**Background**

Growers and spraying contractors need to treat terraces, paddies and small orchards where a tractor sprayer can't go. A specialist maker of crop-spraying equipment wants a battery-powered folding quadcopter with a 30 litre tank, sold and serviced through its dealers.

**Goals**

- Carry 30 kg of liquid and empty the tank within 4 minutes, including suspended powders.
- Full thrust of at least 1.5 times the take-off weight.
- Hover fully laden on 8.8 kW.
- Weigh 32.6 kg with its battery and an empty tank.
- Fold, unfold and lock without tools. Folded, it must lie within 1.1 m square in a pickup bed, under a cover 850 mm high.
- Let the tank and battery be changed from above without tools.
- Stand on a 15° slope, full or empty.
- Keep its height over the crop and detect obstacles ahead through dust, spray and darkness.

**Constraints**

- 2,000 a year.
- It takes the dealers' 14-cell pack: 51.8 V, 20 Ah, 8 kg, 246 mm wide, 102 mm deep and 222 mm high. The pack stands upright and lifts by a grip on top. It has guide grooves and latch ledges on both 102 mm sides, and contacts underneath.
- It works in pesticide and fertiliser spray and is hosed down daily.
- Dealers must be able to change a motor, an arm or a pump with hand tools.
- Factory cost without battery: at most €3,500.
- The maker's moulding shop can't fill sections thicker than about 7 mm and doesn't run carbon-filled plastics. Assembly is by hand at benches.

## Design

**Lifting 30 kg on 8.8 kW**

1. *Load cases.* The mass budget gives 62.6 kg at take-off, but my estimate of the pieces comes to 36.4 kg, so I size for 66.4 kg, or 651 N. Hover needs 163 N a rotor on average. At full speed, 3,200 rpm, a rotor gives an estimated 285 N. With an empty tank that is 4 × 285 / (36.4 × 9.81) = 3.2 g, the worst case in flight for everything the frame carries except a full tank.

2. *Propellers of 1,092 mm.* At 163 N each takes about 7.5 N m at 2,415 rpm, or 1.9 kW. Four take 7.6 kW, and at 86% efficiency the battery gives 8.8 kW. Hover power rises as the diameter falls: 900 mm propellers would need 9.2 kW at the shafts alone. Rotor axes 980 mm from the centre stand 1,386 mm apart, which leaves 294 mm between tips.

3. *Direct drive.* A gearbox would allow a smaller motor, but adds wear and oil in a machine that is hosed down. The bought stator and magnet ring are rated at 9.1 N m, with a 16 N m peak. The rear rotors need about 7.9 N m in hover, and full thrust takes 13.2 N m.

4. *Moulded blades.* At 16,000 blades a year, hand-laid carbon would break the cost aim. Glass-filled nylon is what the shop can mould, with blade sections up to 6.6 mm against its limit of about 7 mm. A blade pulls about 0.17 kg × 0.25 m × (335 rad/s)² = 4.8 kN, a mean of 23 MPa in the 35 × 6 mm neck. An aluminium bush moulded into the root takes the 8 mm pivot pin.

**Low enough for the cover, wide enough for the slope**

5. *The tank hangs through the frame.* Its sump reaches 272 mm below its seats, with 19 mm to the beams on each side. The cap tops out at about 735 mm. A tank standing wholly on the frame would reach about 1,007 mm. Of its six seats, the four on the side beams carry it; two lugs drop into blocks and are held by ball-lock pins. The lugs are off-centre, so it goes in one way only.

6. *The battery stands behind the tank.* Upright on top, it would reach about 900 mm and have to come off before the tank. Behind, neither has to come off before the other. The price is a centre of gravity about 40 mm aft when full, so each rear rotor carries 163 × (1 + 40/693) = 172 N.

7. *Skids splayed by 22°.* Their flats reach 260 mm fore and aft. Empty, with the centre of gravity about 75 mm aft, the machine tips at 15° only if that centre is above (260 − 75) / tan 15° = 690 mm. Legs straight down from the corners, 182 mm out, would tip it above 399 mm, and the battery's middle, the arms and the motors are all higher. The skids are stainless tube, since 6061-T6 tube tends to crack in bends of 1.5 diameters.

**Folding arms that are stiff in flight**

8. *Arms fold level.* Folded down, an arm reaching over 525 mm past its hinge would strike the ground from 508 mm up. Instead each turns 136° and lies along one side. A rigid propeller laid along a folded arm would reach 225 + 546 = 771 mm from the centre, so the blades pivot and fold back over the tube. The package is about 0.92 m square.

9. *A screwed sleeve locks each arm.* Full thrust bends the joint with 285 N × 0.525 m = 150 N m. A side latch leaves play, and 0.1 mm across a 56 mm joint becomes 0.9 mm at the rotor. Here two half shells close into one 56 × 4 trapezoidal screw, and a sleeve draws a cone over both. It takes 6.5 turns, or 26 mm, by hand. An O-ring dragging on the tube should stop it shaking loose; that, and a joint free of play at 150 N m, are to be tested.

10. *Carbon only in the outer arms.* A 45 × 2 mm tube weighs 176 g; in aluminium it would weigh 307 g, so four save 0.5 kg. The drilled inner stubs are 50 × 2 mm 6061 tube, at about 70 MPa at their most heavily drilled section.

**A frame from few tools**

11. *Box beams between cast corners.* A one-piece carbon frame would be lighter but too dear. Four 20 × 50 × 2 mm aluminium beams are sawn and drilled. One die makes all eight corner shells, which clamp the beams and stubs in pairs. A cut across the middle puts 2 × 285 N × 0.693 m on two beams: 198 N m each, about 87 MPa at the seat-bolt holes. Beams and stubs still need a fatigue sum for the holes' edges.

**Spraying and sensing**

12. *Two spinning discs under the rear motors.* Nozzles fine enough for small drops clog with powders; a disc is fed through an open pipe. Each side has its own pump, meter and valve for 5 L/min. Throwing this off a 60 mm disc at 15,000 rpm takes 0.083 kg/s × 1,571 rad/s × (0.03 m)² = 0.118 N m, against a rated 0.125 N m.

13. *Radar.* Cameras lose sight in dust and darkness. One radar looks ahead and one down; a gimbal motor tilts both by 25° each way.

**Leads and hoses through the fold**

14. The motor controllers, 132 × 86 × 30 mm, don't fit in the 77 × 72 mm motor mounts, so they sit on the side beams. Phase leads, atomizer cables and hoses run inside the stubs and arms. The hose crosses the joint nearest the pin, and the bundle makes three and a half open turns in the tube for slack. The battery feeds a distribution board in a sealed box beneath its cradle.

**Making**

- Sawn and drilled: beams and stubs in 6061, battery guides in acetal, tank lugs in HDPE.
- Bent and drilled: the stainless skids.
- Die-cast in A380: corner shells, which need no machining; leg sockets, hinge halves, sleeves, motor hubs and bells, machined where they fit.
- Injection-moulded: nylon mounts and blades, PP pump and atomizer bodies, PC-ABS covers. Walls have draft, and most cross holes are drilled afterwards to save slides.
- Rotation-moulded: the HDPE tank, with welded lugs, collar and bosses.
- Laser-cut in 5052: the flat bulkhead, and the folded cradle, nose deck and radar brackets.
- Milled in 7075: blade hubs and clamps. Turned: motor shafts, bearing spacers and blade bushes.
- Bought: carbon tubes, motor windings and magnets, electronic units other than the two circuit boards, pump and atomizer motors, valves, bearings and fasteners.

**Assembly and service**

1. Bond and bolt the fixed hinges on the stubs; lay beams and stubs between the corner shells; bolt on the skids.
2. Fit seats, controllers and masts, then cradle and pumps, then the nose.
3. Pin on the arms, bond the tubes, screw on the sleeves, then glue in the dowels that retain them. Add motors and atomizers, drawing leads through before closing the mounts.
4. Drop in tank and battery; fit the propellers last.

A motor comes off with four bolts and its phase leads, a pump with its hoses and plug, four cover screws, the impeller's nut and two motor screws. An arm leaves at its hinge pin once its leads and any hose are unplugged and drawn out.

**Check against the brief**

- 30 kg emptied in 4 minutes: 3 minutes at 10 L/min by calculation. To be tested, as the pumps are estimated to run right at their rating and the disc motors have only 6% in hand before air drag. If they overheat, 3.75 L/min a side still takes 4 minutes, at 0.088 N m a disc.
- Suspended powders: to be tested.
- Thrust: 4 × 285 / 651 = 1.75 by calculation; to be tested.
- Hover on 8.8 kW: no margin on paper; to be tested. Cut to 62.6 kg, it would take 8.8 × (62.6 / 66.4)^1.5 = 8.1 kW.
- 32.6 kg: missed, at an estimated 36.4 kg. 3.8 kg must come out, plus whatever the tank's new bracket weighs, first from the castings and the stainless skids, each reworked to its loads. If that falls short, will the buyer take a heavier machine?
- Folded size: met, about 0.92 m square and 735 mm high.
- No tools for arms, tank or battery: met, with sleeves, pins, pull-off hoses and one latch.
- Changed from above: met for the battery; missed for the tank, whose two hoses and level-switch plug come off underneath before it lifts out. Both outlets must point down instead of aft, and all three mating halves must float on a bracket under the sump, so that the tank plugs in as it is lowered; this adds some weight. The bracket's fixing to the frame and the hoses' way to the pumps are still to be worked out.
- 15° slope: met by calculation. Empty, only the tank's top and cap stand above 690 mm; full, the limit is (260 − 40) / tan 15° = 821 mm.
- Height and obstacle sensing: to be tested.
- Spray and washing: to be tested. Fasteners in the wet are stainless, but the main motor windings are open and rely on their resin. If water gets in, they must be potted.
- Dealer repairs: met in the layout; times to be tested.
- Dealers' pack: its 246 mm fit between walls 256 mm apart. Grooves, ledges and contacts are drawn to assumed sizes, and full thrust draws 400 A; the buyer must confirm both.
- €3,500 at 2,000 a year: not costed. Moulded blades, sawn beams and the shared corner die serve it.
- Weakest point: the blades. I estimate 46 MPa in the neck with bending, and flutter from 3,700 rpm, not far above 3,200. They need a spin test before flight. A limit must be set in each controller to hold its rotor to 3,200 rpm. A wet neck must bear twice its pull, 9.6 kN, and twice its bending at once, or be widened together with the hub, which it only just clears when folded. Fatigue and creep of the wet nylon must be measured too.

The model that follows gives 3,200 rpm as the rotors' top speed, but has no controller limit and none of the other changes yet. The blades, the tank's connection and the weight hold up its release, the weight until it is met or the buyer accepts more.

design.py (build123d, millimetres) builds the pieces and their assembly, and ends with product, the parts list, where each made piece names the folder of its shop programs. Part 1 of 5:

FILE: design.py
"""Folding 30 litre spraying quadcopter. The nose points to -y, the aircraft's left is +x."""

from collections import namedtuple
from functools import cache
from math import asin, atan, atan2, copysign, cos, degrees, hypot, radians, sin, sqrt, tan

from build123d import *


DRAFT = 1
SHUT_OFF = 3  # where the halves of a mould close on each other along the pull
COVE, RIB_COVE = 1.25, 0.75  # inside corners of mouldings: between walls, and at the roots of ribs and bosses

# Layout. An arm's own frame has x outward along the tube and y toward the side that it folds to.
ARMS = {"front left": -45, "rear left": 45, "rear right": 135, "front right": 225}
ARM_Z = 508
ROTOR_R = 980
PROPELLER_D = 1092
PROPELLER_TURN = 87
FRAME = 180  # from the middle to each beam's centre line
CORNER_R = FRAME * sqrt(2)

# Beams and corners
BEAM_W, BEAM_H, BEAM_WALL, BEAM_R = 20, 50, 2, 3
BEAM_SHORT = 34  # a beam ends this far before the corner's middle
BEAM_BOLTS = (46, 72)  # from the corner's middle
BEAM_SPACER = (12, 5.3, BEAM_H - 2 * BEAM_WALL)  # in the box, round each corner bolt
CORNER_H, CORNER_WALL, CORNER_REACH, CORNER_NOSE, CORNER_W, CORNER_BACK = 29, 3, 84, 40, 37, -52
SPLIT = 0.5  # each clamp half ends this far from the tube's middle
STUB_BOLT = (27, 30.5)
STUB_START, PEG_X, PEG_D = -14, 14, 6
BEAM_PAD = (30, CORNER_REACH - 2)  # from and to, along a beam: its seat in the corner shell, from wall to wall
CORNER_WAY_X, CORNER_WAY_D, STUB_WAY = -36, 24, (9, 2.5)
PANEL_BOLT_X, PANEL_BOLT_Z, PANEL_GAP, SPACER_D = 80, 11, 10, 10  # bulkhead and cradle on the cross beams
SPACER_L = PANEL_GAP + BEAM_W - BEAM_WALL
SHEET, SHEET_R = 3, 3

# Skids
SKID_D, SKID_WALL, SKID_BEND = 26, 1.2, 39  # stainless tube, as aluminium cracks in bends this tight
LEG_TILT, LEG_X, LEG_START = 22, -3, 14
FOOT_IN, HUMP_Y, HUMP_Z = 194, 138, 150
SOCKET_L, SOCKET_FLANGE, SOCKET_BOLT = 68, 5, 50
SKID_LEAN = degrees(atan(tan(radians(LEG_TILT)) / sqrt(2)))

# Stubs and folding joint; x counts from the pin
STUB_D, TUBE_D, TUBE_WALL = 50, 45, 2
PIN_R, PIN_Y, PIN_D = 455, 30, 8
FOLD = 136
HINGE_D, HINGE_BORE, LOCK_PITCH, LOCK_TURNS = 56, 41.6, 4, 6.5
LOCK_DEPTH, LOCK_ROOT, LOCK_FLANK, LOCK_PLAY, LOCK_RELIEF = 2, 1.6, 15, 0.2, 7  # trapezoidal thread
LOCK_SLACK = LOCK_ROOT - LOCK_PITCH / 2 + (LOCK_DEPTH + LOCK_PLAY) * tan(radians(LOCK_FLANK))  # on each flank, until the sleeve is tight
HINGE_MOUTH, STUB_END, CROSS_BOLT_X, CROSS_BOLT_PAD, WHIP_X = -103, -58, -80, 29, -50
RING_END, SHELL_START, SHELL_END, SHOULDER_X, SPIGOT_L = -9.5, 11, 59, 80, 52
EAR_IN, EAR_OUT, EAR_R = 21.2, 28.2, 10
EAR_SEAT, SEAT_FLOOR, HINGE_CUTTER, LAND_X, HINGE_STOCK = 21.6, 21.5, 10, 30, 0.3  # milled: the fork's inner faces, and the lands that the half shells close on
BUSH_D, BUSH_L, BUSH_FLANGE = 10, 10, (15, 1)  # in the lug
EAR_BUSH_D, EAR_BUSH_L, EAR_FLANGE, FORK_PLAY = 12, 10, 2, 0.5  # the upper bush is pressed in, the lower one slides
LUG_TOP = EAR_SEAT - EAR_FLANGE - BUSH_FLANGE[1]
LUG_UNDER, LUG_H, LUG_R, LUG_FOOT, STOP_RIB = FORK_PLAY - LUG_TOP, 19, 9, 18.5, 3
HINGE_PIN_L, HINGE_SPRING, HINGE_WASHER = 60, (16, 8.2, 2.7, 0.1), (18, 6.4, 1.6)  # three nested disc springs, as fitted
THREAD_START, SLEEVE_END, SLEEVE_D, SLEEVE_RIBS = 43, 94, 62, 16
LOCK_CONE = 2.5  # long and deep: the seat that the sleeve is tightened on
SLEEVE_START = THREAD_START - LOCK_RELIEF - LOCK_CONE
LOCK_RING, LOCK_RING_X, LOCK_RING_GROOVE = (TUBE_D, 2), 84.5, (48.3, 2.7)  # an O-ring in the sleeve's neck
CROSS_PIN_D, CROSS_PIN_L, CROSS_PIN_FOOT = 6, 8, 17.5  # two short pins that leave the bore free; also the sleeve's stop
CROSS_PIN_X = SLEEVE_END + LOCK_TURNS * LOCK_PITCH + CROSS_PIN_D / 2
SPIGOT_D = TUBE_D - 2 * TUBE_WALL - 0.2
STUB_L = PIN_R + STUB_END - CORNER_R - STUB_START

# Motor mount; x counts from the rotor's axis
MOUNT_H, MOUNT_W, MOUNT_WALL, MOUNT_BACK, MOUNT_FRONT, COLLAR_X = 31, 36, 3, -46, 31, -74
TUBE_END, THROUGH_BOLT_X = -24, -65
MOTOR_BOLT, MOTOR_SLEEVE, CROSS_SLEEVE = (24, 29), (8, 5.3, 52), (8, 5.3, 58)  # metal sleeves round the bolts
CLAMP_DRAW = 0.2  # the bolts squeeze the halves so far on to the tube, and then bear on their sleeves
CAP_EAR = MOTOR_SLEEVE[2] + CLAMP_DRAW - MOUNT_H
LEAD_Y, LEAD_RISE, LEAD_SLOT, HOSE_X = 24.5, 10, (17, 7.5), -11
COVER_SCREW_Z, COVER_L, COVER_WALL = 19, 32, 2
COVER_VENTS = [(12, 2.5, -14.5, COVER_SCREW_Z), (12, 2.5, 14.5, COVER_SCREW_Z), (30, 2.5, 0, -31)]
LID_X, LID_SCREW_Z, LID_SIZE = -1, 6, (52, 34, 9)
TUBE_L = ROTOR_R + TUBE_END - PIN_R - SHOULDER_X

# Motor; z counts from the mount's top
MOTOR_D, RING_Z, VENT_Z, VENT_H, VENTS, BELL_TOP = 118, 12, 48, 6, 20, 60
RING_BORE, MAGNET_BORE, POLES, SLOTS = 112, 105, 42, 36
STATOR_D, STATOR_BORE, STATOR_Z, STATOR_H, TOOTH_W = 104, 66, 18, 22, 3.6
SHAFT_D, BEARING_D, BEARING_W, BEARING_Z = 15, 32, 9, (6, 33)  # 6002
HUB_BASE, HUB_TOP, HUB_LIP, BEARING_PRESS = (88, 4), 45, 28, 0.02
CLIP_T, CLIP_GROOVE = 1.2, (33.7, 1.3)  # DIN 472
HUB_SCREW, SHAFT_WASHER, MOTOR_WASHER = (17, 9), (19, 6.4, 4), (12, 5.3, 1)
SUNK_HEAD = (13.44, 3.72)  # ISO 10642 M6

# Propeller; z counts from the bell's top
PIVOT_X, PIVOT_D, PIVOT_L, ROOT_R, ROOT_H = 48, 8, 22, 18, 12
ROOT_BUSH, BUSH_COLLAR, NECK_T = (14, PIVOT_D + 0.05), (30, 2), 6  # moulded in; the collar keys it, and keeps the nylon's wall even
NECK_COVE = 2  # where the neck leaves the root
WASHER_T, WAVE_GAP, BLADE_SPRING = 0.5, 0.8, (24, 8.4, 0.6, 1.15)  # a curved washer takes up the blade's play
BLADE_HUB_W, BLADE_HUB_T, BLOCK_X, BLADE_CLAMP_T = 36, 8.5, 29, 5
BLOCK_H = ROOT_H + 2 * WASHER_T + WAVE_GAP
BLADE_Z = BLADE_HUB_T + WASHER_T + ROOT_H / 2
BLADE_FOLD = degrees(atan2(BLADE_HUB_W / 2, BLOCK_X - PIVOT_X) - asin(ROOT_R / hypot(BLADE_HUB_W / 2, BLOCK_X - PIVOT_X)))
# radius; leading edge y, z; trailing edge y, z; thickness
BLADE = [(66, 18, 0, -18, 0, 6.2), (86, 21, 1, -21, -1.5, 6.5), (110, 26, 6, -25, -5, 6.6), (140, 30, 10, -35, -8, 6.6), (178, 32, 13, -43, -9.5, 6.6),
         (230, 33, 13.5, -41, -7.5, 6.6), (300, 34, 10.5, -35, -5, 6.6), (380, 34, 7, -26, -3.5, 6.2), (460, 33, 4, -16, -3, 4.8), (522, 31, 1.5, -9, -3, 3.2),
         (PROPELLER_D / 2, 29, 0.5, -7, -3, 2.4)]

# Atomizer; z counts from the arm's axis
STALK_X, STALK_D, STALK_L, STALK_SOCKET = 14, 33, 171, 30
STALK_BOLT_Z, STALK_RIB_TURN, STALK_RIB_L = -159, 35, 130
HEAD_D, HEAD_DECK, HEAD_BELT, HEAD_L, HEAD_SPIGOT = 42, -36, -62, 94, 24  # from the stalk's end
FIN_TURN, INTAKE = 24, (10, 15.3, -32, -58)  # the air intake between the outer fins: width, back, top and foot
FEED_X, FEED_TOP, VALVE_D, VALVE_L, VALVE_LEAD = HOSE_X - STALK_X, -22, 19, 44, (3.5, -10)
DRAIN_D, DRAIN_Z = 3.5, HEAD_DECK + 4.5  # from the floor of the cable way into the intake
SPINNER_D, SPINNER_L, SPINNER_SCREW, SMALL_SOCKET = 32, 65, 7, (7.6, 9)
SPINDLE_D, SMALL_SHAFT, SHAFT_FLAT, SHAFT_GRIP, SHAFT_THREAD, HUB_WASHER = 8, 5, 2, 4.5, 5.2, (7, 3.2, 0.5)
GUARD_D, GUARD_H, GUARD_RING, DISC_D, DISC_Z = 77, 24, 5, 60, -112

# Antennas
MAST_R, MAST_D, MAST_TOP, MAST_EAR = 314, 32, 112, 33
GNSS_D, GNSS_L, WHIP_L = 24, 43, 80
MAST_ROOF, GNSS_STUD = 4.5, 11

# Tank; z counts from its seats. A facet is three points on the left side, and is mirrored.
TANK_Z, TANK_WALL, TANK_R, TANK_COVE = 567, 3, 10, 2
TANK_TOP = [((92, -208, 42), (92, -201, 73), (0, -201, 73)), ((92, -202, 73), (192, -125, 58), (198, -129, 0)),
            ((193, -123, 58), (208, 5, 82), (220, 5, 0)), ((208, 5, 82), (208, 112, 82), (220, 112, 0)),
            ((208, 118, 82), (220, 122, 0), (110, 160, 110)), ((90, 160, 121), (0, 160, 121), (0, 165, 0)),
            ((84, -201, 73), (0, -201, 73), (88, 0, 135)), ((84, -201, 73), (192, -123, 58), (88, 0, 135)),
            ((88, 8, 135), (90, 160, 122), (208, 8, 85)), ((88, 0, 135), (0, 0, 135), (90, 160, 122)),
            ((0, 0, 0), (100, 0, 0), (0, 100, 0)), ((92, -208, 41), (0, -208, 41), (198, -120, 0))]
SUMP = 151  # half of the part that hangs through the frame
TANK_SUMP = [((0, 0, 40), (100, 0, 40), (0, 100, 40)), ((SUMP, 0, 0), (SUMP, 100, 0), (SUMP - 3, 0, -180)),
             ((0, -SUMP, 0), (100, -SUMP, 0), (0, 3 - SUMP, -180)), ((0, SUMP, 0), (100, SUMP, 0), (0, SUMP - 3, -180)),
             ((SUMP, -112, 0), (112, -SUMP, 0), (SUMP - 3, -111, -180)), ((SUMP, 112, 0), (112, SUMP, 0), (SUMP - 3, 111, -180)),
             ((0, -148, -175), (100, -148, -175), (0, -92, -272)), ((148, 0, -222), (148, 100, -222), (118, 0, -272)),
             ((148, -111, -135), (148, -20, -222), (100, -92, -272)),
             ((0, 148, -226), (100, 148, -226), (0, 40, -272)), ((0, 0, -272), (100, 0, -272), (0, 100, -272))]
SUMP_Z = -272
TROUGH = [(-215, 76), (5, 123), (153, 111), (175, 86)]  # the sunk middle of the top: y, z
TROUGH_W, TROUGH_SIDE = 64, 16
CAP_AT, CAP_TILT = (-136, -3, 126), 10
NECK_W, NECK_L, NECK_CORNER, MOUTH = 110, 226, 22, (72, 184, 17)
OUTLET_X, OUTLET_Y, OUTLET_PORT, LEVEL_Y = 95, -30, (28, -15), 15
BUNG_D, BUNG_FLANGE, BUNG_THREAD, BUNG_STUD = 24, (30, 8), 20, 10  # threaded bosses in the floor
SEAT_Y, SEAT_SIZE, SEAT_OFFSET, SEAT_SPACER = 68, (44, 50), 5, (8, 5.3, 50)
SEAT_H = TANK_Z - ARM_Z - BEAM_H / 2
TANK_LUG, TANK_LUG_Y, TANK_LUG_PLAY = (12, 25, 23.5), -8, 0.5  # off the middle, so that the tank goes in one way only
TANK_LOCK, LOCK_PIN_D, LOCK_PIN_Z = (20, 47, 32), 8, 21

# Filler; z counts from the neck's top
CAP_W, CAP_L, CAP_CORNER, CAP_RIM, CAP_TOP, CAP_WALL, CAP_DRAFT = 124, 246, 24, 17, 32, 2.5, 4
COLLAR_TOP, LIP_TOP, LIP_SIZE = 16, 26.2, (88, 200, 26)
CAP_PIN_Y, CAP_PIN_Z, CAP_PIN_D, CAP_PIN_L, CAP_LUG_X = 129, 21, 3, 50, 18
CAP_OPEN = 210  # it swings right over, and lies on the battery
CATCH_Y, VENT_R = -126.5, 4.8
CAP_RIB, CAP_RIB_X = (2.2, 160, 20), (-28, -14, 14, 28)  # they keep the cap flat on its gasket

# Leads and hoses
POWER_D, PHASE_D, TRUNK_D, AUX_D, SIGNAL_D, SUCTION_D, DELIVERY_D = 6.2, 5, 5, 4, 3, 12, 10
LEAD_GRIP = 0.85  # a seal's hole is so much of its lead

# Nose; y counts from its rim and z from the arms' level
BULKHEAD_Y = -FRAME - BEAM_W / 2 - PANEL_GAP
GASKET_T, GASKET = 2, 1.4  # closed-cell EPDM foam, and the stops that it is squeezed to
NOSE_Y, NOSE_WALL, NOSE_R = BULKHEAD_Y - SHEET - GASKET, 2.5, 8
NOSE = [((0, 0, 95), (92, 0, 95), (0, -112, 57)), ((0, -113, 57), (92, -113, 57), (0, -88, -44)),
        ((92, -113, 57), (144, -64, 33), (95, -88, -44)), ((154, 0, 72), (134, 0, -53), (144, -64, 33)),
        ((0, -88, -44), (92, -88, -44), (0, 0, -60)), ((88, -88, -44), (136, -36, -34), (108, 0, -60))]
NOSE_BAND = ((92, 0, 96), (92, -112, 58), (110, 0, 84))
NOSE_WING = ((110, 0, 84), (110, -112, 46), (155, 0, 77))
NOSE_SCREWS = [(side * x, z) for side in (-1, 1) for x, z in ((75, 86), (119, -43))]
CAMERA_Z, POD_SIZE, POD_Y, LENS_D = -43, (106, 24), -92, 8
LENS_GASKET, LENS_GAP = (40, 14, 3), 2.1  # and what it is squeezed to
CAMERA_SIZE, CAMERA_SCREW = (72, 36, 22), (30, -60)
DECK_Z, DECK_SIZE = CAMERA_Z + 15, (184, 72)
PILOT_SIZE, PILOT_Y, PAD_T = (50, 60, 22), -38, 3  # flight controller
RADIO_SIZE, RADIO_AT, RADIO_SCREW = (64, 18, 44), (-56, 52), 24
POWER_BOARD, POWER_AT, POWER_SCREW, STANDOFF_L = (116, 50, 1.6), (42, 50), (54, 21), 8
POWER_PLUGS = {"trunk": (36, -18), "radar": (20, -18), "left bus": (5.5, -18), "right bus": (-10, -18), "pilot": (-33, -18), "radio": (-51, 0)}
SIDE_WAY, TRUNK_WAY, GROMMET_D, DECK_WAY = (98, -43), (68, -43), 18, (44, 14, 58, -18)
SIDE_LEADS, TRUNK_LEADS = [(0, 2.4, SIGNAL_D), (-2, -1.2, SIGNAL_D), (2, -1.2, SIGNAL_D)], [(2.4, 0, TRUNK_D), (-3, 0, AUX_D)]  # place in the grommet and diameter
NOSE_WAYS = [(-SIDE_WAY[0], SIDE_WAY[1]), SIDE_WAY, TRUNK_WAY]
RADAR_BOLTS = [(15, -44), (45, -44)]

# Radar
RADAR_Y, RADAR_Z, RADAR_TILT = -238, 358, 25  # the tilt axis; the sizes below count from it
RADAR_SIZE, RADAR_AT, RADAR_SCREW = (73, 22, 68), (0, -22, 21), 20
GROUND_RADAR_SIZE, GROUND_RADAR_AT = (60, 56, 13), (0, 11, -27.5)
TILT_MOTOR_D, TILT_MOTOR_X, TILT_SCREW = 36, (39, 62), 10

# Motor controllers on the side beams
ESC_SIZE, ESC_Y, ESC_Z, ESC_BOLT, ESC_FOOT = (30, 132, 86), 72, 482, 16, 5
ESC_SOCKETS = [(92, 15, 0, -33), (9, 9, -52, -20), (9, 9, 52, -20)]  # sealed sockets on the back: supply and phases, and the bus

# Battery and its cradle; y counts from the cradle's front and z from its underside
CRADLE_Y, CRADLE_Z, CRADLE_W, CRADLE_L, CRADLE_H = FRAME + BEAM_W / 2 + PANEL_GAP, 372, 131, 110, 194
BATTERY_SIZE, BATTERY_Y, BATTERY_PAD, PAD_AT = (246, 102, 222), 58, 4, (108, 20)
GUIDE_SIZE, GUIDE_Y, GUIDE_Z, GUIDE_SCREW, BATTERY_PLAY, GROOVE_FLARE = (8, 12, 170), 36, 102, 70, 0.6, (5, 24)
LATCH_Z, LATCH_SCREW, LATCH_HOOK, LATCH_SIZE, LATCH_BEND = 24, 14, 76, (56, 186, 3), 5
HOOK_W, HOOK_H, HOOK_UNDERCUT, LATCH_RIBS = 36, 24, 15, (36, 172)
BOX_SIZE, BOX_Y, BOX_WALL, BOX_SCREW = (200, 90, 41), 61, 2.5, (94.5, 39.5)
BOARD_SIZE, BOARD_SCREW, BOARD_Z = (160, 70, 3.2), (42, 28), -32
SEAL_SIZE, LEAD_Z, LEAD_WAYS, TERMINAL_X = (64, 23), -16.3, (-26, -14.5, 14.5, 26), (66, 52, 52, 66)
BOX_LEADS = {"trunk": (0, 5.4, TRUNK_D), "atomizer": (-3.2, 0.4, AUX_D), "pump": (3.2, 0.4, AUX_D), "meter": (0, -2.6, SIGNAL_D)}  # place in the seal and diameter
SOCKET_SIZE, SOCKET_PLAY, SOCKET_BLADES, BLADE_SLOT = (56, 26, 52), 1.2, (-21, -15.5, -10, 10, 15.5, 21), (2.4, 20.4)
CONTACT_BLADE, CONTACT_FLOAT = (2, 19.6, 14), 1  # the contacts give more than the guides' play
BOARD_PLUGS = {"trunk": 72, "pump": 61.5, "atomizer": 51, "meter": 40.5}

# Pumps; z counts forward from the cradle's apron
PUMP_X, PUMP_Z, PUMP_SCREW = 48, -75, 17.5
PUMP_BORE, PUMP_D, PUMP_FLOOR, PUMP_H, PUMP_OUT_Z, PUMP_OUT, PUMP_IN = 36, 44, 8, 24, 14, 31, 38
SEAL_D, SEAL_W, SEAL_Z, PUMP_MOTOR_SCREWS = 14, 4, 2, [(-14, 0), (14, 0)]  # the motor's spigot stands in the seal's bore
FITTING_L, FITTING_STUD, FINE_PITCH = 17, 8, {10: 1, 12: 1.5, 20: 1.5}  # push-in hose fittings
METER_X, METER_Y, METER_Z, METER_SCREWS, METER_SOCKET = 128, -14, (-30, 30), [(98, 28), (110, 28)], 15

Drilled = namedtuple("Drilled", "at along d depth tap tap_depth ream pitch", defaults=(0, 0, 0, 0))
DOWN, UP = (0, 0, -1), (0, 0, 1)


# ---------------------------------------------------------------- Features

def lean(depth, angle=DRAFT):
    return abs(depth) * tan(radians(angle))


def both_sides(half):
    """An outline from its half on +y."""
    return [*half, *((x, -y) for x, y in half[::-1] if y)]


def four(x, y):
    return [(x, y), (-x, y), (-x, -y), (x, -y)]


def rectangle(w, h, x=0, y=0):
    return [(x + u, y + v) for u, v in four(w / 2, h / 2)]


def octagon(w, h, corner):
    x, y = w / 2, h / 2
    return both_sides([(x, y - corner), (x - corner, y), (corner - x, y), (-x, y - corner)])


def prism(outline, start, end, draft=0, r=0, on=Plane.XY, inset=0, end_r=0):
    """The outline, its corners rounded by r, from start to end along the plane's normal; it narrows by the draft, and end_r rounds its end."""
    clockwise = sum((b[0] - a[0]) * (b[1] + a[1]) for a, b in zip(outline, [*outline[1:], outline[0]])) > 0
    with BuildPart() as part:
        with BuildSketch() as sketch:
            Polygon(*(outline[::-1] if clockwise else outline), align=None)
            if inset:
                offset(amount=-inset, kind=Kind.INTERSECTION)
            if r:
                fillet(sketch.vertices(), r)
        extrude(amount=abs(end - start), taper=draft)
        if end_r:
            fillet(part.faces().sort_by(Axis.Z)[-1].edges(), end_r)
        if end < start:
            mirror(about=Plane.XY, mode=Mode.REPLACE)
    return part.part.transform_shape(on.offset(start).reverse_transform)


def turning(profile, on=Plane.XY):
    """The profile of (radius, height), revolved about the plane's normal."""
    with BuildPart() as part:
        with BuildSketch(Plane.XZ):
            Polygon(*profile, align=None)
        revolve(axis=Axis.Z)
    return part.part.transform_shape(on.reverse_transform)


def cone(d, start, end, draft=0, at=(0, 0), on=Plane.XY):
    r = d / 2 - lean(end - start, draft)
    return turning([(0, start), (d / 2, start), (r, end), (0, end)], Plane(on.from_local_coords(at), on.x_dir, on.z_dir))


def pad(*words, **more):
    add(prism(*words, **more))


def pocket(*words, **more):
    add(prism(*words, **more), mode=Mode.SUBTRACT)


def boss(d, start, end, draft=0, at=((0, 0),), on=Plane.XY):
    add([cone(d, start, end, draft, spot, on) for spot in at])


def bore(d, start, end, draft=0, at=((0, 0),), on=Plane.XY):
    add([cone(d, start, end, draft, spot, on) for spot in at], mode=Mode.SUBTRACT)


def inside_corners(shape):
    """The edges at which two faces meet in a notch."""
    faces = {}
    for face in shape.faces():
        for edge in face.edges():
            faces.setdefault(edge, []).append(face)
    steps = {edge: pair[0].normal_at(edge @ 0.5) - pair[-1].normal_at(edge @ 0.5) for edge, pair in faces.items()}
    return ShapeList(edge for edge, step in steps.items() if step.length > 0.5 and shape.is_inside(edge @ 0.5 + step * 0.02))


def drill(holes):
    """Drilled holes, with the drill's point and their thread or reamed size."""
    for hole in holes:
        r, wide = (hole.ream or hole.d) / 2, hole.tap / 2
        mouth = [(wide, -1), (wide, hole.tap_depth), (r, hole.tap_depth)] if 0 < hole.tap_depth < hole.depth else [(wide or r, -1)]
        foot = wide if hole.tap_depth >= hole.depth else r
        add(turning([(0, -1), *mouth, (foot, hole.depth), (0, hole.depth + 0.3 * hole.d)], Plane(hole.at, z_dir=hole.along)), mode=Mode.SUBTRACT)


def hose_port(d, at, along):
    """The fine thread of a hose fitting or valve."""
    return Drilled(at, along, d - FINE_PITCH[d], FITTING_STUD + 1.5 + 2 * FINE_PITCH[d], d, FITTING_STUD + 1.5, pitch=FINE_PITCH[d])


def facet(points, inside, inset=0):
    """The plane through three points, facing away from the point inside."""
    a, b, c = map(Vector, points)
    normal = (b - a).cross(c - a).normalized()
    normal *= 1 if normal.dot(a - Vector(inside)) > 0 else -1
    return Plane(a - normal * inset, z_dir=normal)


def mirrored(facets):
    other = [[(-x, y, z) for x, y, z in points] for points in facets]
    return [*facets, *(points for points in other if abs(facet(points, (0, 1, 1)).z_dir.X) > 1e-6)]


def faceted(facets, inside, r, inset=0):
    """A block cut back to its facets, with every edge rounded by r; with an inset, the room inside such a wall."""
    with BuildPart() as part:
        with Locations(inside):
            Box(900, 900, 900)
        for points in facets:
            split(bisect_by=facet(points, inside, r), keep=Keep.BOTTOM)
        offset(amount=r - inset, kind=Kind.ARC)
    return part.part


ALONG_X = Plane.YZ
ALONG_Y = Plane(origin=(0, 0, 0), x_dir=(0, 0, 1), z_dir=(0, 1, 0))  # outlines on it are (z, x)
FRONT = Plane.XZ  # outlines on it are (x, z); its normal is -y


def ring(outside, inside, height):
    with BuildPart() as part:
        with BuildSketch():
            Circle(outside / 2)
            Circle(inside / 2, mode=Mode.SUBTRACT)
        extrude(amount=height)
    return part.part


def key_socket(across, top, depth):
    corner = across / sqrt(3)
    pocket([(corner * cos(radians(a)), corner * sin(radians(a))) for a in range(0, 360, 60)], top, top - depth)


def d_section(start, end, play=0):
    """A small motor's shaft, with its flat; with play, the hole for it."""
    d = SMALL_SHAFT + 2 * play
    return cone(d, start, end) & prism(rectangle(d, d + 1, SHAFT_FLAT + play - d / 2), start, end)


# A sheet piece is a panel with flanges at right angles, each of which is a panel again. Outlines and holes are
# given as places in the piece, seen square to their panel; a hole is (place, diameter) or an outline.
Panel = namedtuple("Panel", "outline holes flanges", defaults=((), ()))
Flange = namedtuple("Flange", "start end way panel")
BEND = SHEET + SHEET_R


def seen_on(plane, points):
    return [tuple(plane.to_local_coords(Vector(p)))[:2] for p in points]


def bend_planes(plane, panel, flange):
    """Where a bend starts, with x along it and y outward; its axis and length; and the flange's own plane."""
    a, b = (plane.from_local_coords(p) for p in seen_on(plane, (flange.start, flange.end)))
    middle = sum(map(Vector, panel.outline), Vector()) / len(panel.outline)
    if plane.z_dir.cross(b - a).dot(a - middle) < 0:
        a, b = b, a
    edge, up = Plane(a, x_dir=b - a, z_dir=plane.z_dir), plane.z_dir.dot(Vector(flange.way)) > 0
    axis = Axis(a + edge.z_dir * (BEND if up else -SHEET_R), edge.x_dir * (1 if up else -1))
    return edge, axis, (b - a).length, Plane(edge.from_local_coords((0, BEND, BEND) if up else (0, SHEET_R, -SHEET_R)), edge.x_dir, edge.y_dir * (-1 if up else 1))


def sheet_metal(panel, plane):
    with BuildPart() as part:
        pad(seen_on(plane, panel.outline), 0, SHEET, on=plane)
        for hole in panel.holes:
            if isinstance(hole, list):
                pocket(seen_on(plane, hole), 0, SHEET, r=3, on=plane)
            else:
                bore(hole[1], 0, SHEET, at=seen_on(plane, hole[:1]), on=plane)
        for flange in panel.flanges:
            edge, axis, length, turned = bend_planes(plane, panel, flange)
            revolve(Face(Wire.make_polygon([edge.from_local_coords((x, 0, z)) for x, z in rectangle(length, SHEET, length / 2, SHEET / 2)])), axis, 90)
            add(sheet_metal(flange.panel, turned))
    return part.part


# ---------------------------------------------------------------- Frame

BEAM_L = 2 * (FRAME - BEAM_SHORT)
BEAM_HOLES = [Drilled((side * (FRAME - a), 0, BEAM_H / 2), DOWN, 5.5, BEAM_H + 1) for side in (-1, 1) for a in BEAM_BOLTS]
SEAT_DRILLS = ((SEAT_SPACER[0] + 0.2, 4), (5.5, BEAM_H + 1))
SIDE_BEAM_HOLES = [*BEAM_HOLES, *(Drilled((x, 0, -BEAM_H / 2), UP, d, depth) for d, depth in SEAT_DRILLS for x in (-SEAT_Y, 0, SEAT_Y)),
                   *(Drilled((side * ESC_Y + step, -BEAM_W / 2, -PANEL_BOLT_Z), (0, 1, 0), d, depth) for d, depth in ((8, 4), (4.5, BEAM_W + 1))
                     for side in (-1, 1) for step in (-ESC_BOLT, ESC_BOLT))]
CROSS_BEAM_HOLES = [*BEAM_HOLES, *(Drilled((0, 0, -BEAM_H / 2), UP, d, depth) for d, depth in SEAT_DRILLS),
                    *(Drilled((x, BEAM_W / 2, z), (0, -1, 0), d, depth) for d, depth in ((SPACER_D + 0.2, 4), (5.5, BEAM_W + 1)) for x, z in four(PANEL_BOLT_X, PANEL_BOLT_Z))]


def beam(holes):
    """No bolt squeezes the box: the corners' spacers slide in from its ends, and the other spacers and heads pass through the near wall."""
    with BuildPart() as part:
        with BuildSketch(ALONG_X):
            RectangleRounded(BEAM_W, BEAM_H, BEAM_R)
            RectangleRounded(BEAM_W - 2 * BEAM_WALL, BEAM_H - 2 * BEAM_WALL, BEAM_R - BEAM_WALL, mode=Mode.SUBTRACT)
        extrude(amount=BEAM_L / 2, both=True)
        drill(holes)
    return part.part


def make_side_beam():
    return beam(SIDE_BEAM_HOLES)


def make_cross_beam():
    return beam(CROSS_BEAM_HOLES)


def on_beam(along, out=0, side=1):
    """A place in the corner, measured along a beam and outward from its centre line."""
    return (out - along) / sqrt(2), side * (out + along) / sqrt(2)


SKIRT = BEAM_W / 2 + CORNER_WALL + 1
CORNER_OUTLINE = both_sides([(CORNER_NOSE, CORNER_W), (SKIRT * sqrt(2) - CORNER_W, CORNER_W), on_beam(CORNER_REACH, SKIRT),
                             on_beam(CORNER_REACH, -SKIRT), (CORNER_BACK, -CORNER_BACK - SKIRT * sqrt(2))])
LEG_BOLTS = [*both_sides([STUB_BOLT]), *both_sides([on_beam(BEAM_BOLTS[0])])]
TIP_BOLTS = both_sides([on_beam(BEAM_BOLTS[1])])


def beam_gap(side):
    """The notch that a beam leaves the corner through."""
    half = BEAM_W / 2 + lean(BEAM_H / 2, SHUT_OFF)
    return prism([on_beam(a, b, side) for a, b in ((CORNER_REACH - 8, half), (CORNER_REACH + 4, half), (CORNER_REACH + 4, -half), (CORNER_REACH - 8, -half))], 0, BEAM_H / 2, SHUT_OFF)


def beam_pad(side):
    (start, end), half = BEAM_PAD, SKIRT - 2
    return prism([on_beam(a, b, side) for a, b in ((start, half), (end, half), (end, -half), (start, -half))], CORNER_H - CORNER_WALL + 0.5, BEAM_H / 2, DRAFT)


def make_corner_shell():
    """Half of a corner: a pair of them clamps one stub and two beams."""
    ceiling = CORNER_H - CORNER_WALL
    with BuildPart() as part:
        pad(CORNER_OUTLINE, SPLIT, CORNER_H, DRAFT, 4)
        fillet(part.faces().sort_by(Axis.Z)[-1].edges(), 2)
        pocket(CORNER_OUTLINE, SPLIT, ceiling, DRAFT, 1.5, inset=CORNER_WALL)
        for x in (STUB_START + 3, PEG_X, STUB_BOLT[0]):  # the stub's saddles; the last one ties its two bolts together
            pad(rectangle(3.5, 2 * CORNER_W - 3, x), ceiling + 1, SPLIT, DRAFT)
        boss(11.5, ceiling + 1, SPLIT, DRAFT, both_sides([STUB_BOLT]))
        add([beam_pad(1), beam_pad(-1)])
        bore(STUB_D, STUB_START, CORNER_NOSE + 1, on=ALONG_X)
        boss(PEG_D, ceiling + 1, STUB_D / 2 - TUBE_WALL - 0.5, 2, [(PEG_X, 0)])
        add([beam_gap(1), beam_gap(-1)], mode=Mode.SUBTRACT)
        bore(6.3, 0, CORNER_H + 1, 0.8, LEG_BOLTS + TIP_BOLTS)
        bore(CORNER_WAY_D + 0.2, ceiling - 1, CORNER_H + 1, DRAFT, [(CORNER_WAY_X, 0)])
    return part.part


# The leg socket's z runs down the leg, from the corner's underside.
SOCKET_FACE = Plane.XY.rotated((0, -LEG_TILT, 0))
SOCKET_OUTLINE = [(x - LEG_X, y) for x, y in both_sides([(36, 39), (-41, 41), (-41, 21), (-21, 13)])]
SOCKET_HOLES = [*(Drilled(tuple(SOCKET_FACE.from_local_coords((x - LEG_X, y))), tuple(SOCKET_FACE.z_dir), 5.5, SOCKET_FLANGE + 1) for x, y in LEG_BOLTS),
                Drilled((0, 0, SOCKET_L), DOWN, SKID_D + 0.2, SOCKET_L - LEG_START), Drilled((0, SKID_D / 2 + 4, SOCKET_BOLT), (0, -1, 0), 5.5, SKID_D + 9)]


def leg_socket_casting():
    with BuildPart() as part:
        boss(SKID_D + 8, -10, SOCKET_L, 0.8)
        pad(rectangle(14, SKID_D + 9), -10, SOCKET_BOLT + 8, 0.8, 1.5)
        split(bisect_by=SOCKET_FACE, keep=Keep.TOP)
        pad(SOCKET_OUTLINE, 0, SOCKET_FLANGE, LEG_TILT + 3, 4, SOCKET_FACE)
        bore(SKID_D - 0.6, SOCKET_L, LEG_START, 0.6)
        bore(SKID_D - 5, LEG_START + 1, -10, DRAFT)
    return part.part


def make_leg_socket():
    with BuildPart() as part:
        add(leg_socket_casting())
        drill(SOCKET_HOLES)
    return part.part


def skid_line():
    """The skid's corners in its own plane: x fore and aft, y up from the feet."""
    top_z, top_r = ARM_Z - CORNER_H - LEG_START * cos(radians(LEG_TILT)), CORNER_R + LEG_X + LEG_START * sin(radians(LEG_TILT))
    foot_r = top_r + lean(top_z - SKID_D / 2, LEG_TILT)
    rise = lambda z: (z - SKID_D / 2) / cos(radians(SKID_LEAN))
    half = [(top_r / sqrt(2), rise(top_z)), (foot_r / sqrt(2), 0), (FOOT_IN, 0), (HUMP_Y, rise(HUMP_Z))]
    return [*half, *((-x, y) for x, y in half[::-1])]


SKID_X = skid_line()[1][0]


def skid_holes():
    """The cross bolts run level, square to the frame's diagonals."""
    top, foot = (Vector(*p) for p in skid_line()[:2])
    at = top + (foot - top).normalized() * (SOCKET_BOLT - LEG_START)
    across = Vector(1, sin(radians(SKID_LEAN)), -cos(radians(SKID_LEAN))).normalized()
    return [Drilled((side * start.X, start.Y, start.Z), (side * across.X, across.Y, across.Z), 5.5, SKID_D + 1)
            for start in [at - across * SKID_D / 2] for side in (-1, 1)]


def make_skid():
    with BuildPart() as part:
        with BuildLine() as path:
            FilletPolyline(*skid_line(), radius=SKID_BEND)
        with BuildSketch(Plane(path.wire() @ 0, z_dir=path.wire() % 0)):
            Circle(SKID_D / 2)
            Circle(SKID_D / 2 - SKID_WALL, mode=Mode.SUBTRACT)
        sweep(path=path.wire())
        drill(skid_holes())
    return part.part


def make_tank_seat():
    with BuildPart() as part:
        pad(rectangle(*SEAT_SIZE, -SEAT_OFFSET), 0, SEAT_H, DRAFT, 4)
        fillet(part.faces().sort_by(Axis.Z)[-1].edges(), 2)
        pocket(rectangle(*SEAT_SIZE, -SEAT_OFFSET), 0, SEAT_H - 3, DRAFT, 2, inset=2.5, end_r=COVE)
        boss(15.5, SEAT_H - 1, 0, 0.6)
        fillet(inside_corners(part.part), COVE)
        pad(rectangle(2.4, SEAT_SIZE[1] - 3), SEAT_H - 1, 0, 0.6)
        fillet(inside_corners(part.part), RIB_COVE)
        bore(10.5, SEAT_H, 4, 0.6)
        bore(5.6, 5, -1, 0.6)
    return part.part


LUG_POCKET, LOCK_TAIL = rectangle(*(size + 2 * TANK_LUG_PLAY + 0.8 for size in TANK_LUG[:2]), 0, TANK_LUG_Y), rectangle(14, 10.5, 0, 13.7)
TANK_LOCK_HOLES = [Drilled((TANK_LOCK[0] / 2, TANK_LUG_Y, LOCK_PIN_Z), (-1, 0, 0), LOCK_PIN_D + 0.2, TANK_LOCK[0] + 1)]


def tank_lock_moulding():
    height = TANK_LOCK[2]
    with BuildPart() as part:
        pad(rectangle(*TANK_LOCK[:2], 0, -1.5), 0, height, 0.6, 3)
        pocket(LUG_POCKET, height, 4, 0.6, 1.2, end_r=RIB_COVE)
        pocket(LUG_POCKET, height, height - 3, 28, 2.6, inset=-1.4)
        pocket(LOCK_TAIL, 0, height - 3, DRAFT, 2.5, end_r=COVE)
        bore(5.6, 5, -1, 0.6)
    return part.part


def make_tank_lock():
    """A lug of the tank drops into its pocket, and a ball-lock pin goes through both. Turned round, the tank stands on its tail."""
    with BuildPart() as part:
        add(tank_lock_moulding())
        drill(TANK_LOCK_HOLES)
    return part.part


# ---------------------------------------------------------------- Stubs and folding joints

REAR_STUB_HOLES = [Drilled((PEG_X - STUB_START, 0, STUB_D / 2), DOWN, PEG_D + 0.1, STUB_D + 1),
                   Drilled((STUB_L - STUB_END + CROSS_BOLT_X, 0, STUB_D / 2), DOWN, 5.5, STUB_D + 1)]
FRONT_STUB_HOLES = [*REAR_STUB_HOLES, *(Drilled((MAST_R - CORNER_R - STUB_START, 0, STUB_D / 2), DOWN, d, depth) for d, depth in ((STUB_WAY[0], 6), (PEG_D + 0.1, STUB_D + 1)))]


def stub(holes):
    with BuildPart() as part:
        with BuildSketch(ALONG_X):
            Circle(STUB_D / 2)
            Circle(STUB_D / 2 - TUBE_WALL, mode=Mode.SUBTRACT)
        extrude(amount=STUB_L)
        drill(holes)
    return part.part


def make_front_stub():
    return stub(FRONT_STUB_HOLES)


def make_rear_stub():
    return stub(REAR_STUB_HOLES)


def on_stop(along):
    """A place on the face that the moving half's rib meets when the arm is folded."""
    c, s = cos(radians(FOLD)), sin(radians(FOLD))
    return along * c - LUG_R * s, PIN_Y + along * s + LUG_R * c


SLEEVE_PLANE = Plane((SLEEVE_START, 0, 0), x_dir=DOWN, z_dir=(1, 0, 0))
SLEEVE_L, SLEEVE_THREAD = SLEEVE_END - SLEEVE_START, SHOULDER_X + 0.5 - SLEEVE_START
LOCK_MINOR = HINGE_D - 2 * LOCK_DEPTH
RELIEF_R = LOCK_MINOR / 2 - LOCK_PLAY
LOCK_RUNOUT = LOCK_DEPTH + 0.2  # the sleeve's thread ends in a chamfer of 45 degrees
SLEEVE_GROOVE = THREAD_START - SLEEVE_START + LOCK_SLACK - 3 * LOCK_PITCH


def lock_grooves(root, crest, first, turns):
    """The right-handed thread's groove about z, turn by turn; it starts on +x at the height first."""
    past = crest + (0.5 if crest > root else -0.5)
    wide = LOCK_ROOT / 2 + lean(past - root, LOCK_FLANK)
    with BuildPart() as turn:
        with BuildLine() as path:
            Helix(LOCK_PITCH, LOCK_PITCH, root)
        section = Face(Wire.make_polygon([(root, 0, -LOCK_ROOT / 2), (past, 0, -wide), (past, 0, wide), (root, 0, LOCK_ROOT / 2)]))
        sweep(section, path.wire(), is_frenet=True)
    return [turn.part.moved(Pos(0, 0, first + k * LOCK_PITCH)) for k in range(turns)]


def lock_screw(end):
    """Cuts a hinge half's thread up to its end, the relief that it runs out in."""
    top = RELIEF_R + LOCK_CONE
    add(turning([(RELIEF_R, SLEEVE_START + LOCK_CONE), (top, SLEEVE_START), (top, THREAD_START), (RELIEF_R, THREAD_START)], ALONG_X), mode=Mode.SUBTRACT)
    for groove in lock_grooves(LOCK_MINOR / 2, HINGE_D / 2, THREAD_START - SLEEVE_START - LOCK_PITCH / 2, int(end - THREAD_START) // LOCK_PITCH + 2):
        add(groove.moved(SLEEVE_PLANE.location), mode=Mode.SUBTRACT)


def drafted_slab(z0, z1, y0, y1):
    """A slab between z0 and z1 at y0 that thins toward y1."""
    step = lean(y1 - y0, 0.6)
    return prism([(y0, z0), (y1, z0 + step), (y1, z1 - step), (y0, z1)], -200, 200, on=ALONG_X)


def lands(start, end):
    """On both edges of a half shell: the faces that the halves close on, far from the pin."""
    return [prism(rectangle(5.8, SHELL_END - LAND_X - 1, side * (HINGE_D / 2 - 3.1), (SHELL_END + LAND_X) / 2), start, end, 3, on=ALONG_Y) for side in (-1, 1)]


def milled_seat(z, start, end):
    """What an end mill that stands along y takes, with its middle at that height."""
    with BuildPart() as part:
        with BuildSketch(ALONG_Y.offset(SEAT_FLOOR)):
            SlotCenterPoint((z, (start + end) / 2), (z, end), HINGE_CUTTER)
        extrude(amount=PIN_Y)
    return part.part


FORK_CUTS = [(side * (EAR_SEAT - HINGE_CUTTER / 2), -BUSH_FLANGE[0] / 2, 18) for side in (-1, 1)]
LUG_CUTS = [(z, -16, 22) for z in (LUG_TOP + HINGE_CUTTER / 2, LUG_UNDER - HINGE_CUTTER / 2)]


def stub_hinge_room():
    """The socket for the stub and the cable way behind it."""
    return turning([(0, HINGE_MOUTH), (STUB_D / 2 + 0.5, HINGE_MOUTH), (STUB_D / 2 + 0.05, STUB_END), (STUB_D / 2 - 1, STUB_END),
                    (STUB_D / 2 - 1.6, RING_END), (0, RING_END)], ALONG_X)


def stub_hinge_casting():
    r = HINGE_D / 2
    with BuildPart() as part:
        boss(HINGE_D, HINGE_MOUTH, SHELL_END, on=ALONG_X)
        pocket([(RING_END, 0), (SHELL_END, 0), (SHELL_END - lean(r + 1), -r - 1), (SHELL_END + 5, -r - 1), (SHELL_END + 5, r + 1), (RING_END - lean(r + 1, 2), r + 1)], -40, 40)
        pocket([on_stop(0), on_stop(21), (0, PIN_Y + 21)], -LUG_H - 1, LUG_H + 1)
        with BuildSketch(Plane.XY.offset(-40)) as ear:
            Polygon((-28, 0), (EAR_R + 0.6, 0), (EAR_R, PIN_Y), (0, PIN_Y), (0, PIN_Y + EAR_R), (-20, PIN_Y + EAR_R), align=None)
            with Locations((0, PIN_Y)):
                Circle(EAR_R)
        ears = extrude(ear.sketch, 80, mode=Mode.PRIVATE)
        step = lean(PIN_Y, 0.6)
        add([ears & drafted_slab(low - step, high + step, 0, PIN_Y + EAR_R + 1) for low, high in ((EAR_IN, EAR_OUT), (-EAR_OUT, -EAR_IN))])
        rib = prism([(-36, r - 3), (RING_END - 1, r - 3), on_stop(6), on_stop(21), (-26, on_stop(21)[1])], -9, 9)
        add(rib & drafted_slab(-STOP_RIB, STOP_RIB, r - 5, PIN_Y + EAR_R + 1))
        boss(12, -CROSS_BOLT_PAD, CROSS_BOLT_PAD, at=[(CROSS_BOLT_X, 0)])
        boss(12, -r - 2, -r + 6, at=[(WHIP_X, 0)])
        add(stub_hinge_room(), mode=Mode.SUBTRACT)
        bore(HINGE_BORE, RING_END - 1, SHELL_END + 1, on=ALONG_X)
    return part.part


STUB_HINGE_HOLES = [Drilled((0, PIN_Y, EAR_OUT), DOWN, EAR_BUSH_D - 0.2, 9, ream=EAR_BUSH_D), Drilled((0, PIN_Y, -EAR_OUT), UP, EAR_BUSH_D - 0.2, 9, ream=EAR_BUSH_D + 0.1),
                    Drilled((CROSS_BOLT_X, 0, CROSS_BOLT_PAD), DOWN, 5.5, 2 * CROSS_BOLT_PAD + 1),
                    Drilled((WHIP_X, 0, -HINGE_D / 2 - 2), UP, 5, 11, 6, 11)]


def make_stub_hinge():
    """The fixed half: a socket for the stub, two ears, and a half shell with half of the sleeve's thread."""
    with BuildPart() as part:
        add(stub_hinge_casting())
        add([milled_seat(*cut) for cut in FORK_CUTS], mode=Mode.SUBTRACT)
        lock_screw(SHELL_END)
        drill(STUB_HINGE_HOLES)
    return part.part


def arm_hinge_room():
    """The cable way through ring and spigot."""
    return turning([(0, 0), (HINGE_BORE / 2 + 1.2, 0), (HINGE_BORE / 2 + 0.4, SHOULDER_X - 7), (17, SHOULDER_X - 4), (17.6, SHOULDER_X + SPIGOT_L), (0, SHOULDER_X + SPIGOT_L)], ALONG_X)

def arm_hinge_casting():
    r, ring = HINGE_D / 2, SHELL_END + 0.3
    with BuildPart() as part:
        boss(HINGE_D, SHELL_START, SHOULDER_X + 2, on=ALONG_X)
        pocket(both_sides([(SHOULDER_X + 0.3 + lean(r), 0), (SHOULDER_X + 0.3, r + 1), (SHOULDER_X + 3, r + 1)]), -40, 40)
        boss(SPIGOT_D, SHOULDER_X, SHOULDER_X + SPIGOT_L, on=ALONG_X)
        chamfer(part.faces().sort_by(Axis.X)[-1].edges(), 1)
        pocket([(0, r + 1), (SHELL_START + lean(r + 1), r + 1), (SHELL_START, 0), (ring, 0), (ring + lean(r + 1), -r - 1), (0, -r - 1)], -40, 40)
        with BuildSketch(Plane.XY.offset(-40)) as lug:
            Polygon((-LUG_R - 0.2, LUG_FOOT), (SHELL_START + 4, LUG_FOOT), (SHELL_START + 3, PIN_Y - 4), (6, PIN_Y + 6.5), (-LUG_R, PIN_Y), align=None)
            with Locations((0, PIN_Y)):
                Circle(LUG_R)
        step = lean(PIN_Y - LUG_FOOT, 0.6)
        add(extrude(lug.sketch, 80, mode=Mode.PRIVATE) & drafted_slab(FORK_PLAY - LUG_H - step, LUG_H + step, LUG_FOOT, PIN_Y + LUG_R + 1))
        rib = prism([(0, r - 3), (26, r - 3), (21, PIN_Y + LUG_R), (0, PIN_Y + LUG_R)], -9, 9)
        add(rib & drafted_slab(-STOP_RIB, STOP_RIB, r - 4, PIN_Y + LUG_R + 1))
        for z in (-10, 10):
            pocket(rectangle(10, 4.2, z, 8.6), PIN_Y + LUG_R, LUG_FOOT + 5, DRAFT, on=ALONG_Y)
        add(arm_hinge_room(), mode=Mode.SUBTRACT)
        bore(HINGE_BORE + 2.4, -20, 0, on=ALONG_X)
        bore(BUSH_D - 1, LUG_H + 1, -LUG_H - 1, 0.6, [(0, PIN_Y)])
    return part.part


ARM_HINGE_HOLES = [Drilled((0, PIN_Y, LUG_H), DOWN, BUSH_D - 0.2, 2 * LUG_H + 1, ream=BUSH_D),
                   Drilled((CROSS_PIN_X, 0, TUBE_D / 2 - TUBE_WALL), DOWN, CROSS_PIN_D + 0.1, TUBE_D - 2 * TUBE_WALL + 1)]


def make_arm_hinge():
    """The moving half: a lug for the pin, the other half shell, a threaded ring and a spigot for the arm tube."""
    with BuildPart() as part:
        add(arm_hinge_casting())
        add([milled_seat(*cut) for cut in LUG_CUTS], mode=Mode.SUBTRACT)
        pocket(rectangle(2 * HINGE_D, LAND_X, 0, LAND_X / 2), -1, HINGE_STOCK, on=ALONG_Y)
        add(turning([(SPIGOT_D / 2, SHOULDER_X), (HINGE_D, SHOULDER_X), (HINGE_D, SHOULDER_X + 2), (SPIGOT_D / 2, SHOULDER_X + 2)], ALONG_X), mode=Mode.SUBTRACT)
        lock_screw(SHOULDER_X)
        drill(ARM_HINGE_HOLES)
    return part.part


def sleeve_casting():
    """z runs outward along the arm from the sleeve's mouth."""
    r, neck, core = SLEEVE_D / 2, TUBE_D / 2 + 0.4, LOCK_MINOR / 2 - 0.1
    with BuildPart() as part:
        with BuildSketch(Plane.XZ):
            Polygon((core, 0), (r + 0.5, 0), (r, SLEEVE_THREAD + 0.5), (neck + 4, SLEEVE_THREAD + 6), (neck + 2.2, SLEEVE_L), (neck, SLEEVE_L),
                    (neck + 0.2, SLEEVE_THREAD - 0.3), (core - 0.6, SLEEVE_THREAD - 0.3), align=None)
        revolve(axis=Axis.Z)
        with PolarLocations(0, SLEEVE_RIBS):
            add(prism(rectangle(5, 4.8, r + 0.8), 0, SLEEVE_THREAD - 2, 0.6))
    return part.part


def make_lock_sleeve():
    """Its thread draws the cone in its mouth on to both half shells, and so squeezes them together. The O-ring drags on the tube with 1.5 N m, so it can't shake loose."""
    root, crest, mouth, end = HINGE_D / 2 + LOCK_PLAY, LOCK_MINOR / 2 + LOCK_PLAY, RELIEF_R + LOCK_CONE, SLEEVE_THREAD - LOCK_RELIEF
    with BuildPart() as part:
        add(sleeve_casting())
        add(turning([(0, 0), (mouth, 0), (crest, mouth - crest), (crest, end - LOCK_RUNOUT), (root + 0.2, end), (root + 0.2, SLEEVE_THREAD), (0, SLEEVE_THREAD)]), mode=Mode.SUBTRACT)
        for groove in lock_grooves(root, crest, SLEEVE_GROOVE, int(end) // LOCK_PITCH + 2):
            add(groove, mode=Mode.SUBTRACT)
        bore(LOCK_RING_GROOVE[0], *(LOCK_RING_X - SLEEVE_START + side * LOCK_RING_GROOVE[1] / 2 for side in (-1, 1)))
    return part.part


def make_arm_tube():
    """Carbon tube, cut and drilled by its supplier. A glass ply inside and resin on the cut edges keep the carbon off the aluminium."""
    with BuildPart() as part:
        with BuildSketch(ALONG_X):
            Circle(TUBE_D / 2)
            Circle(TUBE_D / 2 - TUBE_WALL, mode=Mode.SUBTRACT)
        extrude(amount=TUBE_L)
        bore(CROSS_PIN_D + 0.1, -TUBE_D, TUBE_D, at=[(CROSS_PIN_X - SHOULDER_X, 0)])
        bore(CROSS_SLEEVE[0] + 0.05, -TUBE_D, TUBE_D, at=[(TUBE_L - TUBE_END + THROUGH_BOLT_X, 0)])
    return part.part


MAST_FOOT = rectangle(MAST_D + 4, 2 * MAST_EAR + 12)
MAST_HOLES = [Drilled((0, 0, MAST_TOP), DOWN, 10.5, MAST_ROOF + 1)]


def saddle():
    """Half a ring round the stub, with two ears."""
    with BuildPart() as part:
        boss(STUB_D + 7, -MAST_D, MAST_D, on=ALONG_X)
        add(prism(MAST_FOOT, SPLIT, STUB_D, DRAFT), mode=Mode.INTERSECT)
        pad(rectangle(14, 2 * MAST_EAR + 12), SPLIT, 5, 2, 5)
        bore(STUB_D, -MAST_D, MAST_D, on=ALONG_X)
        bore(4.7, 0, 6, DRAFT, both_sides([(0, MAST_EAR)]))
    return part.part


def make_mast_clamp():
    """Its peg stands in the stub and keeps the mast upright."""
    with BuildPart() as part:
        add(saddle())
        boss(PEG_D, STUB_D / 2 + 1, STUB_D / 2 - TUBE_WALL, DRAFT)
    return part.part


def mast_moulding():
    with BuildPart() as part:
        add(saddle())
        boss(MAST_D + 1.5, 15, MAST_TOP, 0.6)
        chamfer(part.faces().sort_by(Axis.Z)[-1].edges(), 2)
        bore(STUB_D, -MAST_D, MAST_D, on=ALONG_X)
        bore(MAST_D - 3.5, 15, MAST_TOP - MAST_ROOF, 0.6)
        fillet(inside_corners(part.part), COVE)
    return part.part


def make_mast():
    with BuildPart() as part:
        add(mast_moulding())
        drill(MAST_HOLES)
    return part.part


# ---------------------------------------------------------------- Motor mounts

MOUNT_OUTLINE = both_sides([(MOUNT_FRONT, MOUNT_W), (-MOUNT_FRONT, MOUNT_W), (MOUNT_BACK, TUBE_D / 2 + 6)])
BOLT_PAD_H = (CROSS_SLEEVE[2] + CLAMP_DRAW) / 2
HEEL_BOLTS = both_sides([MOTOR_BOLT])  # beyond the tube's end the halves stand on each other; along the tube their split stays open
CROSS_HOLE = Drilled((THROUGH_BOLT_X, 0, BOLT_PAD_H), DOWN, CROSS_SLEEVE[0] + 0.1, 10)
COVER_HOLE = Drilled((MOUNT_FRONT, 0, COVER_SCREW_Z), (-1, 0, 0), 2.4, 9)
CLAMP_HOLES = [COVER_HOLE, CROSS_HOLE]
MOUNT_HOLES = [*CLAMP_HOLES, Drilled((LID_X, -MOUNT_W, LID_SCREW_Z), (0, 1, 0), 2.4, 10)]
SCREW_WALL = 5.8  # two diameters of a cover's screw
CAP_WALL_X = MOUNT_FRONT - SCREW_WALL


def tube_collar(end):
    """Half of the clamp round the arm tube, with a pad for the bolt through it."""
    with BuildPart() as part:
        boss(TUBE_D + 7, COLLAR_X - 1, end + 1, on=ALONG_X)
        boss(TUBE_D + 12, COLLAR_X - 1, COLLAR_X + 2.9, on=ALONG_X)
        fillet(inside_corners(part.part), RIB_COVE)
        add(prism(rectangle(end - COLLAR_X, 80, (end + COLLAR_X) / 2), SPLIT, MOUNT_H, DRAFT), mode=Mode.INTERSECT)
        boss(14, TUBE_D / 2 - 2, BOLT_PAD_H, 2, [(THROUGH_BOLT_X, 0)])
        bore(CROSS_SLEEVE[0] - 0.4, TUBE_D / 2 - 4, MOUNT_H, DRAFT, [(THROUGH_BOLT_X, 0)])
    return part.part


def mount_moulding():
    ceiling = MOUNT_H - MOUNT_WALL
    with BuildPart() as part:
        add(tube_collar(MOUNT_BACK + 2))
        shell = prism(MOUNT_OUTLINE, SPLIT, MOUNT_H, DRAFT, 5)
        add(shell.chamfer(1.5, None, shell.faces().sort_by(Axis.Z)[-1].edges()))
        fillet(inside_corners(part.part).filter_by_position(Axis.X, MOUNT_BACK - 1, 0), COVE)
        pocket(MOUNT_OUTLINE, SPLIT, ceiling, DRAFT, 2, inset=MOUNT_WALL)
        pad(rectangle(3, 2 * MOUNT_W - 4, TUBE_END - 2), ceiling + 1, SPLIT, 0.6)
        for x, y in four(*MOTOR_BOLT):
            pad(rectangle(12.5, 12.5, x - copysign(0.75, x), y - copysign(0.75, y)), ceiling + 1, SPLIT, 0.6, 2)
        pad(rectangle(4, 6.6, MOUNT_FRONT - SCREW_WALL + 1.5), ceiling + 1, COVER_SCREW_Z - 3.5, 0.6)
        pad(rectangle(6.6, 4, LID_X, SCREW_WALL - 1.8 - MOUNT_W), ceiling + 1, SPLIT, 0.6)
        fillet(inside_corners(part.part).filter_by_position(Axis.X, MOUNT_BACK, MOUNT_FRONT).filter_by_position(Axis.Z, 0, ceiling - 1), MOUNT_WALL / 2)
        fillet(inside_corners(part.part).filter_by_position(Axis.X, MOUNT_BACK, MOUNT_FRONT), COVE)
        boss(12.4, SPLIT, 0, 5, HEEL_BOLTS)
        bore(TUBE_D, COLLAR_X - 2, TUBE_END, on=ALONG_X)
        bore(MOTOR_SLEEVE[0] + 0.8, 0, MOUNT_H + 1, 0.6, four(*MOTOR_BOLT))
        pocket(rectangle(*LEAD_SLOT, 0, LEAD_Y), ceiling - 1, MOUNT_H + 1, DRAFT, 3)
    return part.part


def make_motor_mount():
    """Carries the motor; five bolts draw a cap or a stalk against it round the arm tube, and the cross bolt's sleeve dowels both to the tube."""
    with BuildPart() as part:
        add(mount_moulding())
        drill(MOUNT_HOLES)
    return part.part


def cap_room():
    """The end wall is thick only at the cover's screw."""
    with BuildPart() as part:
        boss(TUBE_D, COLLAR_X - 40, MOUNT_FRONT, on=ALONG_X)
        add(prism(rectangle(200, 80, MOUNT_FRONT - MOUNT_WALL - 100), 0, MOUNT_H, DRAFT), mode=Mode.INTERSECT)
        fillet(part.edges().filter_by(GeomType.ELLIPSE), COVE)
        pocket(rectangle(SCREW_WALL, 6.6, CAP_WALL_X + SCREW_WALL / 2), MOUNT_H, 0, DRAFT, inset=-lean(MOUNT_H))
    return part.part


def mount_cap_moulding():
    """z runs down from the arm's axis."""
    with BuildPart() as part:
        boss(TUBE_D + 7, MOUNT_BACK - 2, MOUNT_FRONT + 2, on=ALONG_X)
        split(bisect_by=Plane.XY.offset(SPLIT))
        pad(rectangle(MOUNT_FRONT - MOUNT_BACK + 4, 2 * MOUNT_W + 6, (MOUNT_FRONT + MOUNT_BACK) / 2), SPLIT, SPLIT + MOUNT_WALL)
        boss(13.6, SPLIT, CAP_EAR, DRAFT, four(*MOTOR_BOLT))
        for x in (-MOTOR_BOLT[0], MOTOR_BOLT[0]):
            pad(rectangle(6, 2 * MOTOR_BOLT[1], x), SPLIT, CAP_EAR, 2)
        fillet(inside_corners(part.part), COVE)
        add(prism(MOUNT_OUTLINE, SPLIT, MOUNT_H, DRAFT, 5), mode=Mode.INTERSECT)
        add(tube_collar(MOUNT_BACK + 4))
        boss(12.4, SPLIT, 0, 5, HEEL_BOLTS)
        add(cap_room(), mode=Mode.SUBTRACT)
        bore(MOTOR_SLEEVE[0] + 0.6, 0, CAP_EAR + 1, 0.6, four(*MOTOR_BOLT))
    return part.part


def make_mount_cap():
    with BuildPart() as part:
        add(mount_cap_moulding())
        drill(CLAMP_HOLES)
    return part.part


# The end cover's z runs outward along the arm; its outline is (y, z) of the arm.
COVER_OUTLINE = [(30, 22), (21, 31), (-21, 31), (-30, 22), (-30, -26), (-16, -45), (16, -45), (30, -26)]
BULGE_OUTLINE = rectangle(24, 33, -32, -2)
COVER_SCREWS = both_sides([(0, COVER_SCREW_Z)])
